Makers of network switches and routers ask us for a shielded metal cage that holds four SFP+ pluggable transceivers in one row, over connectors already on their board.
They want it pressed into the board, without solder, and modules swapped from the front with the power on.

1. Volume is 300,000 a year. Aim for 1.40 US dollars each, dies apart. We have stamping, moulding, die casting, wire forming, plating, heat treatment, welding and automated assembly, and the usual metal and spring suppliers.
2. Modules follow SFF-8432: 13.55 x 8.55 mm, tail 47.5 mm (47.7 at most) behind the stop face. Ports are 14.00 ±0.10 wide and 8.95 ±0.15 high, at 14.25 pitch, their floor 0.5 above the board.
3. Each module has a triangular latch post, point rearward, 2.65 wide, 2.6 long and 0.65 to 0.75 high, its front edge 2.45 to 2.65 behind the stop face. A latched module holds 90 N. The latch is at most 5.1 wide, presses on the module with 1.5 to 7 N, and lasts 100 matings.
4. Insertion takes 18 N at most and removal 12.5 N, ejecting force not counted. A released module moves 0.5 mm forward by itself, so that it can't latch again.
5. Springs on the module push the mouth's walls apart with up to 9 N a side.
6. Plated holes are 0.95 to 1.05 mm. You set their pattern, but an identical cage must fit directly opposite on a 3 mm board.
7. The board starts 10 mm behind the mouth. Connectors (11.2 wide, 9.2 long, 5.4 high) start at 38.4. Behind each, two 2.5 mm lanes of surface tracks run out rearward, centred 2.4 either side of the port's middle.
8. The panel cut-out is 58.2 x 10.7 mm, 4 behind the mouth, its lower edge 0.5 below the board's face. Ground the cage to all four edges.
9. Modules give off 1.5 W each into air moving at 1.5 m/s. Vent holes are 3 mm across at most.
10. Mass is 20 g at most.
11. Use is indoors, up to 70 °C. No dust seal is needed.

**Design reasoning**

**A quarter of a millimetre between ports**

The pitch decides more than anything else. Ports of 14.00 at 14.25 leave 0.25 mm between neighbours. Four single cages side by side would need two walls in that gap, 0.125 each, and a die casting can't fill a wall so thin and 9 mm high. So I take one shell with three shared dividers of 0.25 sheet.

I could bend the dividers out of the roof, but each would leave an opening about 9 mm wide beside it, against a limit of 3 mm for a vent. They become separate flat pieces.

The cover makes the roof, both sides and the rear wall in one folding. With 0.25 sheet the shell is 4 x 14 + 5 x 0.25 = 57.25 wide, and its top is 9.70 over the board. That leaves 0.475 to the panel at each side and 0.5 above. Cover and floor weigh about 12.5 g; in 0.4 sheet they would add 7.5 g and take the cage past 20 g.

The price aim settles the shell's material. Plated steel or brass would need a plating run for five pieces. Bare nickel silver doesn't rust and grounds well as it is.

**Holes that two cages share**

A solid pin can't suit holes from 0.95 to 1.05, so each holding pin has an eye 1.2 wide whose legs close as it enters. Shoulders 1.8 wide stop on the board and set the height.

A cage on the opposite face is turned over, so its left wall lies behind this one's right wall. I give the two sides different patterns: holes at 17, 27, 37 and 47 mm behind the mouth, or at 12, 22, 32, 40.3 and 44.7. The left and right dividers differ in the same way. The middle divider lies behind itself, where two eye pins would meet in one hole. It gets solid stubs 0.9 long; two of them fit in a 3 mm board. Stubs elsewhere break up the gaps under the walls, but they are loose in their holes and no sure grounds. In all, 22 eye pins hold the cage.

The rear wall is notched 3.0 wide beside its shoulders, up to 1.5 over the board, for the signal tracks.

**A latch cut from the floor**

The latch can be a separate stainless spring or a tongue of the floor. Separate springs could take more stress, but they add four pieces and four joints to the 90 N path. The price aim favours the tongue, but its margin to yield is thin and stays open.

It is 5.05 wide, starts 8.6 behind the mouth and rises at 8° to a crest 0.77 above the floor, then turns down into a lip that ends 0.02 below the port floor. A triangular hole, its front edge 2.4 behind the mouth, catches the post. That edge stands 0.68 above the floor, so a 0.75 post on a module lying on the floor sinks it by about 1.43.

On a rigid root that would mean 1.5 x 125,000 x 0.25 x 1.43 / 6.2² = 1,740 MPa, far too much. The floor behind the root must flex too. I estimate 3.2 N/mm for both together and 710 MPa at full travel, so the floor needs extra-hard strip with a yield of 720.

In a pull, the two legs beside the hole carry 90 / (2 x 0.86 x 0.25) = 209 MPa. The floor passes the pull to the dividers' shoulders and keys in close slots.

**Keeping the mouth shut**

Modules push the mouth apart with up to 9 N a side. Each divider has a key into the roof 1.0 behind the mouth and one into the floor at 3.8. They are upset to fill slots 0.35 wide. Further back, tabs folded over roof, floor and rear wall hold the dividers. The floor's four ears snap over catches on the cover's sides.

**Reaching the panel**

Fingers cut from the shell would save a piece. But a 0.25 finger, pressed 0.36 at 2.56 from its root, sees 1.5 x 125,000 x 0.25 x 0.36 / 2.56² = 2,570 MPa. In 0.05 phosphor bronze the same sum gives about 450. So a foil band carries 24 fingers on top and four at each side, pressed 0.34 to 0.36. A second foil has a wide arch under each port, pressed about 0.32 and notched to leave the latch free.

**Sending the module forward**

Four coil springs would each need a seat. One strip of 0.3 stainless 301, with four leaves, does the job in one piece. The leaves stand between 5.6 and 9.1 over the board, above the connectors. They reach 3.0 forward of the rear wall; a module at its stop leaves 48.8 - 47.5 = 1.3, so a leaf is pressed 1.7. I estimate 12 N there and 8 to 10 N once latched. The strip is shut in between the rear wall and steps in the other walls.

**Dies and assembly**

At 300,000 a year every piece comes from strip. Cover, floor and the three springs are pierced and formed in progressive dies. The cover is stamped with its burr away from the modules. Dividers are blanked flat, since their tabs must pass through slots before they are folded. The foil springs are nickel plated after forming, then laser welded. Nothing is bought but strip.

1. Lay the cover upside down and lower the rear spring along its rear wall, then slide it sideways behind the left side.
2. Put each divider's rear tab through the rear wall, then move the divider into the roof's slots.
3. Snap the floor on and upset the keys.
4. Lay the bottom spring on and fold all tabs.
5. Slide the top spring on from the front. Weld both foils and the rear wall's corner tabs.

**Check against the brief**

- Volume: suited by the dies. Price: not costed; bare nickel silver, latches in the floor and one four-leaf spring serve it. The cost has to be worked out against 1.40 dollars with the stainless floor that the latch needs.
- Ports: met at nominal, 14.00 x 8.95 at 14.25 pitch, floor at 0.5. Dividers may give 0.05 to 0.10 under module springs; to be gauged. That can use up the 0.10 allowed on the width, so the pieces' tolerances have to be added up with it.
- Module length: met, with 1.1 left behind a 47.7 tail. That module brings the leaf near its yield.
- 90 N: to be tested. The tongue's legs see 209 MPa in plain tension, but the pull also bends the tongue, and an outer port leans on one divider; two shoulders alone would see 45 / (0.25 x 0.25) = 720 MPa in bearing, so keys and farther slots must share. As 720 is also the floor's yield, their shares and the tongue's bending have to be worked out before release.
- Latch width: met, 5.05 against 5.1.
- Latch force: missed with the module against the roof, (0.77 - 0.40) x 3.2 = 1.2 N. Centred I estimate 1.5 to 1.9 N, least in the right-hand port, and 2.0 to 2.6 on the floor. The floor must be of extra-hard stainless, which gives 1.2 x 185 / 125 = 1.8 N, but in a port 9.10 high only (0.77 - 0.55) x 3.2 x 185 / 125 = 1.0 N. So the crest must stand higher too; its height, set by the weaker right-hand port, and wider folds have to be worked out.
- 100 matings: to be tested, as the tongue works close to yield and may take a small set. In stainless the stress rises to 710 x 185 / 125 = 1,050 MPa, and further with a higher crest, so it must first be worked out against that strip's yield.
- Insertion and removal: to be tested. The module's body presses the crest down before the post arrives, so the lip then ends at least 0.77 + 0.02 = 0.79 below the body. A post of 0.75 meets the lip's slope, with little to spare. A stainless latch pushes back half as hard again, which may take insertion past 18 N. The lip's slope and length must therefore be worked out along with the crest.
- Self-release: missed for stiff modules. One near 12.5 N of friction needs a pull on its bail; for the others 0.5 mm is to be tested. The leaves must still push more than 12.5 N after that 0.5 mm; thicker strip alone would yield, as a 47.7 tail already brings them near it. They must be longer too, and the rear wall must move back to make room.
- 9 N at the mouth: to be tested. I estimate 30 N for a top key.
- Holes and opposite cage: met; pins reach 2.2 into a 3 mm board. Grip is to be tested.
- Board edge, connectors and tracks: met. The bottom foil ends at 9.6, ahead of the board at 10, and the floor at 30.8, ahead of the connectors at 38.4. The leaves start 5.6 up, over connectors of 5.4, and the notches are 3.0 wide for lanes of 2.5.
- Panel: met, with contact on all four edges. The pressed latch comes very close to the arch and may touch it once the panel lifts it, to be tested; if it does, the arch needs a deeper notch.
- Heat: to be tested. Vents: met, 2.0.
- Mass: met, 16 g.
- Indoor use at 70 °C: to be tested; no piece is bare steel that rusts.

Two more costs of this layout: the press tool must clear roof tabs that stand 0.5 proud, and the middle and right dividers are easily swapped, so a camera checks the pins.

**Latches and leaves that aren't ready for their dies**

The model that follows still has the nickel silver floor and the weaker leaves. Both hold up the release, as each fails a need of the brief. The cover and dividers wait with them, since their length follows the rear wall. The model also lacks the higher crest with a lip to suit, the wider folds, the longer leaves and the rear wall set further back.

design.py (build123d, millimetres) builds the pieces and their assembly, and ends with product, the parts list, where each made piece names the folder of its shop programs. Its other words: bodies: what moves as one, the first standing still; joins: how the copies of a body hold; flexible: thin and springy; order: each copy with the way it comes from, and how far; show: about six seconds of the product at work; stands: false if it is held, hung or bolted down; mounted: what a wall, door or bench holds; set: formed after fitting; part_of: the larger machine; limbs: a latch, tab or flap that bends as part of its piece; yearly: how many are made in a year; spec: the ratings, loads, sizes and flows of such a product.

FILE: design.py
"""1x4 ganged SFP+ press-fit cage. In the pieces, the mouths lie at x = 0 and the host board's face at z = 0."""
from math import cos, radians, sin, tan

from build123d import *


# Shell and ports. A bent profile is a list of (straight length, angle of the bend after it, its inside radius).
T, R = 0.25, 0.3  # nickel silver strip, inside radius of its folds
PORT_W, PORT_H, PORT_L = 14.0, 8.95, 48.8  # SFP+ cage, SFF-8432
PITCH = PORT_W + T
PORTS = [(i - 1.5) * PITCH for i in range(4)]
SIDE = 2 * PITCH + T / 2  # outer face of a side wall
SILL = 0.5  # top face of the floor, over the board
ROOF = SILL + PORT_H
TOP = ROOF + T
TOP_L, TOP_W, WALL_H = PORT_L - R, 2 * (SIDE - T - R), ROOF - R  # flats between the folds
SLIP, RELIEF, NECK = 0.02, 0.4, 0.15  # gap under a lap; width of a bend relief, its depth past the bend
LAP_ROOT = SIDE + SLIP - R - NECK  # where a tab starts that laps over a side wall
SLOT_W, FOLD_SLOT_W, WIDE_SLOT_W, SLOT_PLAY = 0.35, 0.45, 0.75, 0.4  # the wider slots have room for a tab's bend
SMALL_R, TIP_R = 0.2, 0.5  # corners of tabs and fingers, of tongues and laps

# Vents
VENT_D, VENT_ROW, VENT_Z = 2.0, 4.0, 5.5
VENTS = [-11.85 - 4.55 * i for i in range(8)]

# Pins for plated holes of 1.05, in two patterns that are staggered for belly-to-belly mounting
PIN_L, TIP_W, PIN_ROOT_W, SHOULDER_W, STANDOFF_W = 2.2, 0.4, 0.8, 1.8, 1.2
EYE_Z, EYE_OUT, EYE_IN = -0.95, (0.6, 1.05), (0.3, 0.65)
STUB_L, EMI_PIN_X = 0.9, -34.8
PIN_SLOT_L = SHOULDER_W + 0.25  # close: the shoulders take the pull on a latch from the floor
PINS_A = [-17, -27, -37, -47]
PINS_B = [-12, -22, -32, -40.3, -44.7]
REAR_PIN_Y, TRACK_Y, TRACK_W, TRACK_H = -4.8, 2.4, 3.0, 1.0  # from a port's middle; notches over the signal tracks

# Ears of the floor and their catches, lugs for a heat sink's clip, corner tabs of the rear wall; the far side is alike
EARS, EAR_W, WINDOW_W = PINS_B[:2], 4.0, 2.3
EAR = [(NECK, 90, R), (3.8, -35, R), (0.5, 0, 0)]
CATCH, CATCH_Z = dict(w=1.6, l=1.4, rise=18), 3.0
WINDOW_Z = CATCH_Z + CATCH["l"] * (cos(radians(CATCH["rise"])) - 0.5) + T / 2 * sin(radians(CATCH["rise"])) + SLIP  # just over the catch's tip
LUG, LUG_Z, LUGS = dict(w=1.6, l=1.1, rise=28), 7.55, [-17.5, -38.5]
CORNER, CORNER_Z, CORNER_H = [(NECK, 90, R), (1.7, 0, 0)], 4.0, 2.2

# Floor and latch tongues
FLOOR_L, NOTCH_R, PIN_NOTCH_W = 30.8, 0.8, 2.7
NOTCH_W, TONGUE_W, RAMP = 6.2, 5.05, 8
TONGUE_ROOT, RAMP_X = -8.6, -7.3  # ahead of the host board
# The floor behind the root flexes with the tongue: together they give 3.2 N/mm, 1.8 N on a latched module and 710 MPa at full travel
TONGUE = [(RAMP_X - TONGUE_ROOT, RAMP, 1.0), (5.4, -55, 0.4), (0.8, 0, 0)]
LATCH_TRAVEL = 13.2  # degrees: the hole's edge sinks 1.43, under a post of 0.75 on a module that lies on the floor
HOLE_X, HOLE_W, HOLE_L, HOLE_R = -2.4, 3.8, 3.5, 0.35  # for the module's post of 2.65 x 2.6, 2.45 to 2.65 behind its stop face, SFF-8432
HOLE_Z = SILL - T / 2 + (HOLE_X - RAMP_X) * tan(radians(RAMP))

# Dividers: place, pins, middle of the pair of floor tabs
DIVIDERS = {"left": (-PITCH, PINS_B, -25.0), "middle": (0, PINS_A, -23.6), "right": (PITCH, PINS_A, -23.6)}
TOP_TABS, TOP_TAB_W, TOP_TAB_STEP, CURL = [-11.6, -31.8], 2.0, 1.3, 15  # pairs, curled past square until their tips bear
TOP_TAB = [(T, 90 + CURL, T), (T / tan(radians(CURL)), 0, 0)]
FLOOR_TAB_L, FLOOR_TAB_W, FLOOR_TAB_STEP, FRONT_TAB_X = 0.7, 0.8, 1.0, -8.3
FLOOR_TAB_T = 0.18  # flattened as they are set, so that they stay clear of the board
REAR_TAB, REAR_TAB_W, REAR_TAB_Z = [(0, 96, 0.4), (1.3, 0, 0)], 1.8, 4.5  # a wider fold, as it lies along the grain
REAR_SLOT_Z, REAR_SLOT_L = 3.7, 4.6  # long, so that the divider can rise into the top
# Keys tie each divider to top and floor at the mouth. They are upset flush in their slots before the springs cover them
TOP_KEY_X, TOP_KEY_W, FLOOR_KEY_X, FLOOR_KEY_W = -1.0, 0.8, -3.8, 3.6

# Springs on the nose. The host's panel has a cut-out of 58.2 x 10.7 whose lower edge lies 0.5 under the board's face: it squeezes
# fingers and arches by 0.35, until their tips bear, and leaves the latches free. The board ends behind the bottom spring
FOIL = 0.05  # spring-temper phosphor bronze
BAND, FINGER_W, FINGER_PITCH, TOP_FINGERS, SIDE_FINGERS = 1.6, 1.75, 2.36, 24, 4
FOOT_L, FOOT_R = 1.2, 0.1  # the band's ends wrap under the floor's front corners and hold them up
FINGER = [(NECK, 26, 0.4), (1.0, -28, 3.0), (2.15, 0, 0)]
WELD_D, WELD_DIP, WELD_Y, WELD_STEP = 0.5, 0.01, 4.75, 1.8  # pairs of shallow spots that the laser leaves
PLATE_L, BAY_W, BAY_L, ARCH_W, ARCH_NOTCH, ARCH_RELIEF = 9.6, 13.6, 7.2, 13.0, 3.4, 0.6
ARCH = [(NECK, 26, 0.4), (1.8, -32, 1.8), (1.7, 0, 0)]
SLIT_W, SLITS = 0.3, [(-4.1, -3.8), (0, -5.0), (4.1, -3.8)]  # place across an arch, closed end

# Rear spring: four kick-out leaves on one rail, above the connectors (5.4 high). A module's tail lays a leaf's knee on the rear wall;
# the arm beyond it then pushes with about 12 N, and follows the released module for 1.7. Knees, heels and rail
LEAF_T, LEAF_R, LEAF_Z, LEAF_H = 0.3, 1.2, 5.6, 3.5  # extra-hard stainless strip
LEAF = [(0, 5.5, LEAF_R), (5.0, 22, LEAF_R), (4.2, -55, LEAF_R), (0.3, 0, 0)]  # long enough to stay elastic
HEEL, RAIL_Z, RAIL_H = 1.1, 3.4, 1.5  # a heel reaches so far to each side of its wall
SEAT_Z, SEAT_PLAY = REAR_TAB_Z + REAR_TAB_W / 2, 0.05  # a step in the walls' rear edges holds the heels

X, Y, Z = Vector(1, 0, 0), Vector(0, 1, 0), Vector(0, 0, 1)
OVER, BEHIND = (Align.CENTER, Align.MIN), (Align.MAX, Align.CENTER)


def bent(profile, width, start, along, toward, t=T, corner=0):
    """A bent strip. Its middle leaves start along one direction, and a positive angle turns it toward the other."""
    plane = Plane(start, along, along.cross(toward))
    with BuildPart() as strip:
        with BuildSketch(plane):
            with BuildLine():
                at, heading = Vector(), X
                for straight, angle, radius in profile:
                    if straight:
                        at = Line(at, at + heading * straight) @ 1
                    if angle:
                        arc = JernArc(at, heading, radius + t / 2, angle)
                        at, heading = arc @ 1, arc % 1
            trace(line_width=t)
        extrude(amount=width / 2, both=True)
        if corner:
            tip = strip.faces().sort_by_distance(plane.from_local_coords(at))[0]
            fillet(tip.edges().sort_by(SortBy.LENGTH)[:2], corner)
    return strip.part


def unrolled(profile):
    return sum(straight + radians(angle) * (radius + T / 2) for straight, angle, radius in profile)


def pin(eye=True):
    """An eye-of-needle pin, or a short solid one, on a shoulder that stands on the board."""
    with BuildSketch() as outline:
        Rectangle(SHOULDER_W, SILL + RELIEF, align=OVER)
        SlotOverall(2 * (PIN_L if eye else STUB_L), TIP_W, rotation=90)
        if eye:
            Rectangle(PIN_ROOT_W, -2 * EYE_Z)
            with Locations((0, EYE_Z)):
                Ellipse(*EYE_OUT)
                Ellipse(*EYE_IN, mode=Mode.SUBTRACT)
    return outline.sketch


def wall(length, top, pins, eye=True, ears=()):
    """A side wall or divider with its pins, and with room for the rear spring and for the bends of the floor's ears."""
    with BuildSketch() as outline:
        with Locations((-length / 2, SILL)):
            Rectangle(length, top - SILL, align=OVER)
        with Locations((-PORT_L, SEAT_Z)):
            Rectangle(2 * (LEAF_T + SEAT_PLAY), PORT_H, align=OVER, mode=Mode.SUBTRACT)
        for x in ears:
            with Locations((x, SILL)):
                RectangleRounded(EAR_W + 2 * RELIEF, 2 * RELIEF, SMALL_R, mode=Mode.SUBTRACT)
        with Locations([(x, 0) for x in pins]):
            add(pin(eye))
        with Locations((EMI_PIN_X, SILL)):
            SlotOverall(2 * (SILL + STUB_L), TIP_W, rotation=90)
    return outline.sketch


def lances():
    """Catches and lugs of the side walls: (sizes, middle, outward direction, direction from root to tip)."""
    return [(size, Vector(x, side * 2 * PITCH, z), Y * side, way) for side in (-1, 1)
            for size, places, z, way in ((CATCH, EARS, CATCH_Z, Z), (LUG, LUGS, LUG_Z, -Z)) for x in places]


def floor_tabs(middle):
    """A divider's tabs under the floor: (place, side that it is folded to, thickness that it grips). The front one laps over the bottom spring."""
    return [(middle - FLOOR_TAB_STEP, Y, T), (middle + FLOOR_TAB_STEP, -Y, T), (FRONT_TAB_X, -Y, T + FOIL)]


def make_cover(lanced=True):
    with BuildPart() as cover:
        # Top with vents and slots for the dividers' tabs and keys
        with BuildSketch(Plane.XY.offset(ROOF)):
            Rectangle(TOP_L, TOP_W, align=BEHIND)
            with Locations([(0, y) for y in PORTS]):
                with Locations([(x, 0) for x in VENTS[::2]] + [(x, y) for x in VENTS[1::2] for y in (-VENT_ROW, VENT_ROW)]):
                    Circle(VENT_D / 2, mode=Mode.SUBTRACT)
            with Locations([(x, y) for x in TOP_TABS for y, _, _ in DIVIDERS.values()]):
                SlotOverall(TOP_TAB_W + 2 * TOP_TAB_STEP + SLOT_PLAY, SLOT_W, mode=Mode.SUBTRACT)
            with Locations([(TOP_KEY_X, y) for y, _, _ in DIVIDERS.values()]):
                SlotOverall(TOP_KEY_W + SLOT_PLAY, SLOT_W, mode=Mode.SUBTRACT)
        extrude(amount=T)
        # Side walls; each has standoffs where the other has its first two pins
        for side, pins, standoffs in ((-1, PINS_A, PINS_B[:2]), (1, PINS_B, PINS_A[:2])):
            add(bent([(0, 90, R)], TOP_L, (-TOP_L / 2, side * TOP_W / 2, ROOF + T / 2), Y * side, -Z))
            with BuildSketch(Plane.XZ.offset(-side * 2 * PITCH)):
                add(wall(TOP_L, WALL_H, pins, ears=EARS))
                with Locations([(x, 0) for x in standoffs]):
                    RectangleRounded(STANDOFF_W, 2 * (SILL + RELIEF), T, align=OVER)
                with Locations([(x, VENT_Z) for x in VENTS]):
                    Circle(VENT_D / 2, mode=Mode.SUBTRACT)
            extrude(amount=T / 2, both=True)
        # Rear wall; its corner tabs lap over the side walls and are spot welded to them
        rear = -PORT_L - T / 2
        add(bent([(0, 90, R)], TOP_W, (-TOP_L, 0, ROOF + T / 2), -X, -Z))
        with BuildSketch(Plane.YZ.offset(rear)):
            with Locations((0, SILL)):
                Rectangle(2 * SIDE, WALL_H - SILL, align=OVER)
            with Locations([(y + dy, SILL) for y in PORTS for dy in (-TRACK_Y, TRACK_Y)]):
                RectangleRounded(TRACK_W, 2 * TRACK_H, SMALL_R, mode=Mode.SUBTRACT)
            with Locations([(y + REAR_PIN_Y, 0) for y in PORTS]):
                add(pin())
            with Locations([(y, 0) for y in PORTS]):
                add(pin(eye=False))
            with Locations([(y, REAR_SLOT_Z) for y, _, _ in DIVIDERS.values()]):
                SlotOverall(REAR_SLOT_L, FOLD_SLOT_W, rotation=90, mode=Mode.SUBTRACT)
            with Locations((-SIDE, CORNER_Z), (SIDE, CORNER_Z)):
                RectangleRounded(2 * (SIDE - LAP_ROOT), CORNER_H + 2 * RELIEF, SMALL_R, mode=Mode.SUBTRACT)
        extrude(amount=T / 2, both=True)
        for side in (-1, 1):
            add(bent(CORNER, CORNER_H, (rear, side * LAP_ROOT, CORNER_Z), Y * side, X, corner=TIP_R))
        # Round reliefs where the folds meet, then catches and lugs
        with Locations([(-TOP_L, side * TOP_W / 2, ROOF) for side in (-1, 1)]):
            Cylinder(T, 2 * (R + T), mode=Mode.SUBTRACT)
        for size, middle, out, way in lances() if lanced else []:
            root = Plane(middle - way * size["l"] / 2, way.cross(out), out)
            with Locations(root):
                Box(size["w"], size["l"], T, align=(*OVER, Align.CENTER), mode=Mode.SUBTRACT)
            with Locations(root.location * Rot(X=size["rise"])):
                Box(size["w"], size["l"], T, align=(*OVER, Align.CENTER))
    return cover.part


def make_floor():
    middle, gap = SILL - T / 2, (NOTCH_W - TONGUE_W) / 2
    with BuildPart() as floor:
        with BuildSketch(Plane.XY.offset(SILL - T)) as plan:
            Rectangle(FLOOR_L, 2 * SIDE, align=BEHIND)
            # Room for the tongues, between slots with round ends
            with Locations([(0, y) for y in PORTS]):
                Rectangle(-TONGUE_ROOT - gap / 2, NOTCH_W, align=BEHIND, mode=Mode.SUBTRACT)
                Rectangle(-TONGUE_ROOT, TONGUE_W, align=BEHIND, mode=Mode.SUBTRACT)
                with Locations((TONGUE_ROOT + gap / 2, 0)), GridLocations(0, TONGUE_W + gap, 1, 2):
                    Circle(gap / 2, mode=Mode.SUBTRACT)
            fillet(plan.vertices().group_by(Axis.X)[-1].sort_by(Axis.Y)[1:-1], NOTCH_R)
            # Notches at the ears and at the side walls' pins
            for places, width in ((EARS, EAR_W + 2 * RELIEF), (PINS_A[:2], PIN_NOTCH_W)):
                with Locations([(x, y) for x in places for y in (-SIDE, SIDE)]):
                    RectangleRounded(width, 2 * (SIDE - LAP_ROOT), SMALL_R, mode=Mode.SUBTRACT)
            # Slots for the dividers' pins, keys and tabs
            for y, pins, tabs in DIVIDERS.values():
                with Locations([(x, y) for x in pins[:2]]):
                    SlotOverall(PIN_SLOT_L, SLOT_W, mode=Mode.SUBTRACT)
                with Locations((FLOOR_KEY_X, y)):
                    SlotOverall(FLOOR_KEY_W + SLOT_PLAY, SLOT_W, mode=Mode.SUBTRACT)
                for x, length, width in ((tabs, FLOOR_TAB_W + 2 * FLOOR_TAB_STEP, WIDE_SLOT_W), (FRONT_TAB_X, FLOOR_TAB_W, FOLD_SLOT_W)):
                    with Locations((x, y)):
                        RectangleRounded(length + SLOT_PLAY, width, SMALL_R, mode=Mode.SUBTRACT)
        extrude(amount=T)
        # Latch tongues
        with Locations([(0, y, 0) for y in PORTS]):
            add(bent(TONGUE, TONGUE_W, (TONGUE_ROOT, 0, middle), X, Z, corner=TIP_R))
        with BuildSketch([Pos(HOLE_X, y, HOLE_Z) * Rot(Y=-RAMP) for y in PORTS]) as hole:
            Polygon((0, -HOLE_W / 2), (0, HOLE_W / 2), (-HOLE_L, 0), align=None)
            fillet(hole.vertices(), HOLE_R)
        extrude(amount=T, both=True, mode=Mode.SUBTRACT)
        # Ears with windows and flared tips
        for side in (-1, 1):
            with Locations([(x, side * LAP_ROOT, 0) for x in EARS]):
                add(bent(EAR, EAR_W, (0, 0, middle), Y * side, Z, corner=SMALL_R))
                with Locations((0, side, WINDOW_Z / 2)):
                    Box(WINDOW_W, 2, WINDOW_Z, mode=Mode.SUBTRACT)
    return floor.part


def make_divider(which, folded=True):
    """The middle one has short solid pins. Unfolded, it is the blank as it goes into the cover."""
    _, pins, middle = DIVIDERS[which]
    tabs = [(TOP_TAB, TOP_TAB_W, (x + dx, 0, ROOF), Z, -Y) for x in TOP_TABS for dx in (-TOP_TAB_STEP, TOP_TAB_STEP)]
    tabs += [([(grip - T, 90, T), (FLOOR_TAB_L, 0, 0)], FLOOR_TAB_W, (x, 0, SILL), -Z, side) for x, side, grip in floor_tabs(middle)]
    tabs += [(REAR_TAB, REAR_TAB_W, (-PORT_L, 0, REAR_TAB_Z), -X, Y)]
    key_h, key_t = (T, SLOT_W) if folded else (SLOT_W, T)
    with BuildPart() as divider:
        with BuildSketch(Plane.XZ):
            add(wall(PORT_L, ROOF, pins, eye=which != "middle"))
        extrude(amount=T / 2, both=True)
        for profile, *place in tabs:
            add(bent(profile if folded else [(unrolled(profile), 0, 0)], *place, corner=SMALL_R))
        for width, start, way in ((TOP_KEY_W, (TOP_KEY_X, 0, ROOF), Z), (FLOOR_KEY_W, (FLOOR_KEY_X, 0, SILL), -Z)):
            add(bent([(key_h, 0, 0)], width, start, way, Y, key_t))
        for x, _, grip in floor_tabs(middle) if folded else []:
            with Locations((x, 0, SILL - grip - FLOOR_TAB_T - T / 2)):
                Box(FLOOR_TAB_W, 4 * FLOOR_TAB_L, T, mode=Mode.SUBTRACT)
    return divider.part


def make_left_divider():
    return make_divider("left")


def make_middle_divider():
    return make_divider("middle")


def make_right_divider():
    return make_divider("right")


def make_top_spring(welded=True):
    """A band round the top and both sides of the nose, with fingers that the panel's cut-out squeezes."""
    under, side_y, top_z = SILL - T - FOIL, SIDE + FOIL / 2, TOP + FOIL / 2
    leg = WALL_H - under - FOOT_R
    band = [(FOOT_L, 90, FOOT_R), (leg, 90, R + T), (TOP_W, 90, R + T), (leg, 90, FOOT_R), (FOOT_L, 0, 0)]
    seats = [(Plane((0, 0, top_z), X, Z), TOP_FINGERS, [y + dy for y in PORTS for dy in (-WELD_Y, WELD_Y)])]
    seats += [(Plane((0, side * side_y, WALL_H - leg / 2), X, Y * side), SIDE_FINGERS, [0]) for side in (-1, 1)]
    finger = bent(FINGER, FINGER_W, (-BAND, 0, 0), -X, Z, FOIL, corner=SMALL_R)
    with BuildPart() as spring:
        add(bent(band, BAND, (-BAND / 2, FOOT_L + FOOT_R - SIDE, under - FOIL / 2), -Y, Z, FOIL))
        for seat, count, welds in seats:
            with Locations(seat):
                with GridLocations(0, FINGER_PITCH, 1, count):
                    add(finger)
                if welded:
                    with Locations([(-BAND / 2, y, FOIL / 2) for y in welds]), GridLocations(0, WELD_STEP, 1, 2):
                        Cylinder(WELD_D / 2, 2 * WELD_DIP, mode=Mode.SUBTRACT)
    return spring.part


def make_bottom_spring():
    """A frame under the nose, with a slit arch under each latch. Its rear band lies under the floor behind the tongues."""
    under = SILL - T - FOIL
    with BuildPart() as spring:
        with BuildSketch(Plane.XY.offset(under)):
            Rectangle(PLATE_L, 2 * SIDE, align=BEHIND)
            with Locations((0, -SIDE), (0, SIDE)):
                Rectangle(BAND, 2 * FOOT_R, align=BEHIND, mode=Mode.SUBTRACT)  # room for the bends of the top spring's feet
            with Locations([(-BAND, y) for y in PORTS]):
                Rectangle(BAY_L - BAND, BAY_W, align=BEHIND, mode=Mode.SUBTRACT)
                with GridLocations(0, (BAY_W + ARCH_W) / 2, 1, 2):
                    SlotOverall(2 * ARCH_RELIEF, (BAY_W - ARCH_W) / 2, mode=Mode.SUBTRACT)
            with Locations([(-BAY_L, y) for y in PORTS]):
                RectangleRounded(2 * (-TONGUE_ROOT - BAY_L), NOTCH_W, SMALL_R, mode=Mode.SUBTRACT)  # clear of the tongues' roots
            with Locations([(-PLATE_L, y) for y, _, _ in DIVIDERS.values()]):
                RectangleRounded(2 * (PLATE_L + FRONT_TAB_X) + FLOOR_TAB_W + SLOT_PLAY, WIDE_SLOT_W, SMALL_R, mode=Mode.SUBTRACT)
        extrude(amount=FOIL)
        with Locations([(0, y, 0) for y in PORTS]):
            add(bent(ARCH, ARCH_W, (-BAND, 0, under + FOIL / 2), -X, -Z, FOIL, corner=TIP_R))
        with BuildSketch(), Locations([(0, y) for y in PORTS]):
            RectangleRounded(2 * ARCH_NOTCH, NOTCH_W, SMALL_R)
            for y, end in SLITS:
                SlotCenterPoint(((end - BAY_L) / 2, y), (end - SLIT_W / 2, y), SLIT_W)
        extrude(amount=2 * SILL, both=True, mode=Mode.SUBTRACT)
        fillet(spring.edges().filter_by(Axis.Z).group_by(Axis.X)[-1].sort_by(Axis.Y)[1:-1], NOTCH_R)
    return spring.part

def make_rear_spring():
    """A comb on the rear wall. Each leaf's heel lies behind a divider, astride its rear tab, or behind the left side wall."""
    walls = [y - PITCH / 2 for y in PORTS]
    slit, notch = LEAF_Z - RAIL_Z - RAIL_H, SEAT_Z + SEAT_PLAY - RAIL_Z
    with BuildPart() as spring:
        with BuildSketch(Plane.YZ.offset(-PORT_L)) as comb:
            with Locations((walls[0], RAIL_Z)):
                Rectangle(walls[-1] - walls[0], RAIL_H, align=Align.MIN)
            with Locations([(y, RAIL_Z) for y in walls]):
                Rectangle(2 * HEEL, LEAF_Z + LEAF_H - RAIL_Z, align=OVER)
                Rectangle(FOLD_SLOT_W, notch, align=OVER, mode=Mode.SUBTRACT)
            # The first heel ends flush with the corner tab, and above it
            with Locations((walls[0], RAIL_Z)):
                Rectangle(HEEL, notch, align=(Align.MAX, Align.MIN), mode=Mode.SUBTRACT)
            with Locations((-SIDE - T, RAIL_Z)):
                Rectangle(HEEL, PORT_H, align=(Align.MAX, Align.MIN), mode=Mode.SUBTRACT)
            levels = comb.vertices().group_by(Axis.Y)
            fillet(levels.group(RAIL_Z) + levels.group(RAIL_Z + notch), SMALL_R)
            with Locations([(y, LEAF_Z - slit / 2) for y in PORTS]):
                SlotOverall(PITCH - 2 * HEEL + slit, slit, mode=Mode.SUBTRACT)
        extrude(amount=LEAF_T)
        with Locations([(0, y + HEEL, 0) for y in walls]):
            add(bent(LEAF, LEAF_H, (LEAF_T / 2 - PORT_L, 0, LEAF_Z + LEAF_H / 2), Y, X, LEAF_T, corner=TIP_R))
    return spring.part


if __name__ == "__main__":
    board = Location((0, 0, PIN_L))
    assembly = Compound(children=[
        board * make_cover(),  # Cover-1
        board * make_floor(),  # Floor-1
        board * Location((0, -PITCH, 0)) * make_left_divider(),  # Left divider-1
        board * make_middle_divider(),  # Middle divider-1
        board * Location((0, PITCH, 0)) * make_right_divider(),  # Right divider-1
        board * make_top_spring(),  # Top spring-1
        board * make_bottom_spring(),  # Bottom spring-1
        board * make_rear_spring(),  # Rear spring-1
    ])

# The shell is bare. A maker takes hard-rolled C77000, and for the floor extra hard (yield 720 MPa)
SHELL = {"material": "nickel silver", "finish": "#aaa688 nickel silver"}
SPRING = {"material": "phosphor bronze", "finish": "#c6c6d4 nickel", "flexible": True}

WALLS = [f"{which.title()} divider-1" for which in DIVIDERS]
LATCHES = [f"latch {i + 1}" for i in range(len(PORTS))]
product = {
    "name": "1x4 SFP+ press-fit cage",
    "yearly": 300000,
    "part_of": "network switch",
    "stands": False,
    "mounted": ["Cover-1", "Left divider-1", "Right divider-1"],  # their eye pins grip the host board; the middle divider's stubs don't
    "pieces": {
        "Cover": {"folder": "cover", **SHELL},
        "Floor": {"folder": "floor", **SHELL},
        **{f"{which.title()} divider": {"folder": f"{which}_divider", "set": True, **SHELL} for which in DIVIDERS},
        "Top spring": {"folder": "top_spring", **SPRING},
        "Bottom spring": {"folder": "bottom_spring", **SPRING},
        "Rear spring": {"folder": "rear_spring", "material": "stainless spring steel 301", "finish": "stainless steel", "flexible": True},
    },
    "bodies": {"cage": ["Cover-1"]},
    "joins": [
        ["Floor-1", "Cover-1", "snap"],
        # The keys are upset and the tabs folded; the tabs also shut the rear spring in, and lap over the bottom spring's rear band
        *[[divider, shell, "stake"] for divider in WALLS for shell in ("Cover-1", "Floor-1")],
        # Laser spot welds
        ["Top spring-1", "Cover-1", "weld"],
        ["Bottom spring-1", "Floor-1", "weld"],
        ["Top spring-1", "Bottom spring-1", "weld"],
    ],
    "limbs": [{"name": name, "of": "Floor-1", "at": [TONGUE_ROOT, y, SILL - T / 2], "axis": [0, 1, 0], "range": [0, LATCH_TRAVEL],
               "box": [[TONGUE_ROOT, y - (TONGUE_W + T) / 2, 0], [0, y + (TONGUE_W + T) / 2, 2]]}
              for name, y in zip(LATCHES, PORTS)],
    "order": [
        {"put": ["Cover-1"]},
        {"put": ["Rear spring-1"], "path": [[0, HEEL, 0], [0, 0, -12]]},
        {"put": WALLS, "path": [[0, 0, -unrolled(TOP_TAB) - 0.05], [unrolled(REAR_TAB) + 0.1, 0, 0], [0, 0, -12]]},
        {"put": ["Floor-1"], "from": [0, 0, -1], "travel": 10},
        {"put": ["Bottom spring-1"], "from": [0, 0, -1], "travel": 5},  # the dividers' tabs are folded after this
        {"put": ["Top spring-1"], "from": [1, 0, 0], "travel": 8},
    ],
    "show": [{"move": {name: angle}, "seconds": 0.75} for name in LATCHES for angle in (LATCH_TRAVEL, 0)],
    "spec": {
        "mates": [["Cover-1", "SFP cage"]],
        "loads": [{"on": "Floor-1", "newtons": 90, "way": [1, 0, 0], "at": [HOLE_X, PORTS[1], PIN_L + HOLE_Z]}],  # pull on a latched module
        "size": [49.5, 59.0, 12.7],
        "grams": 16,
    },
}
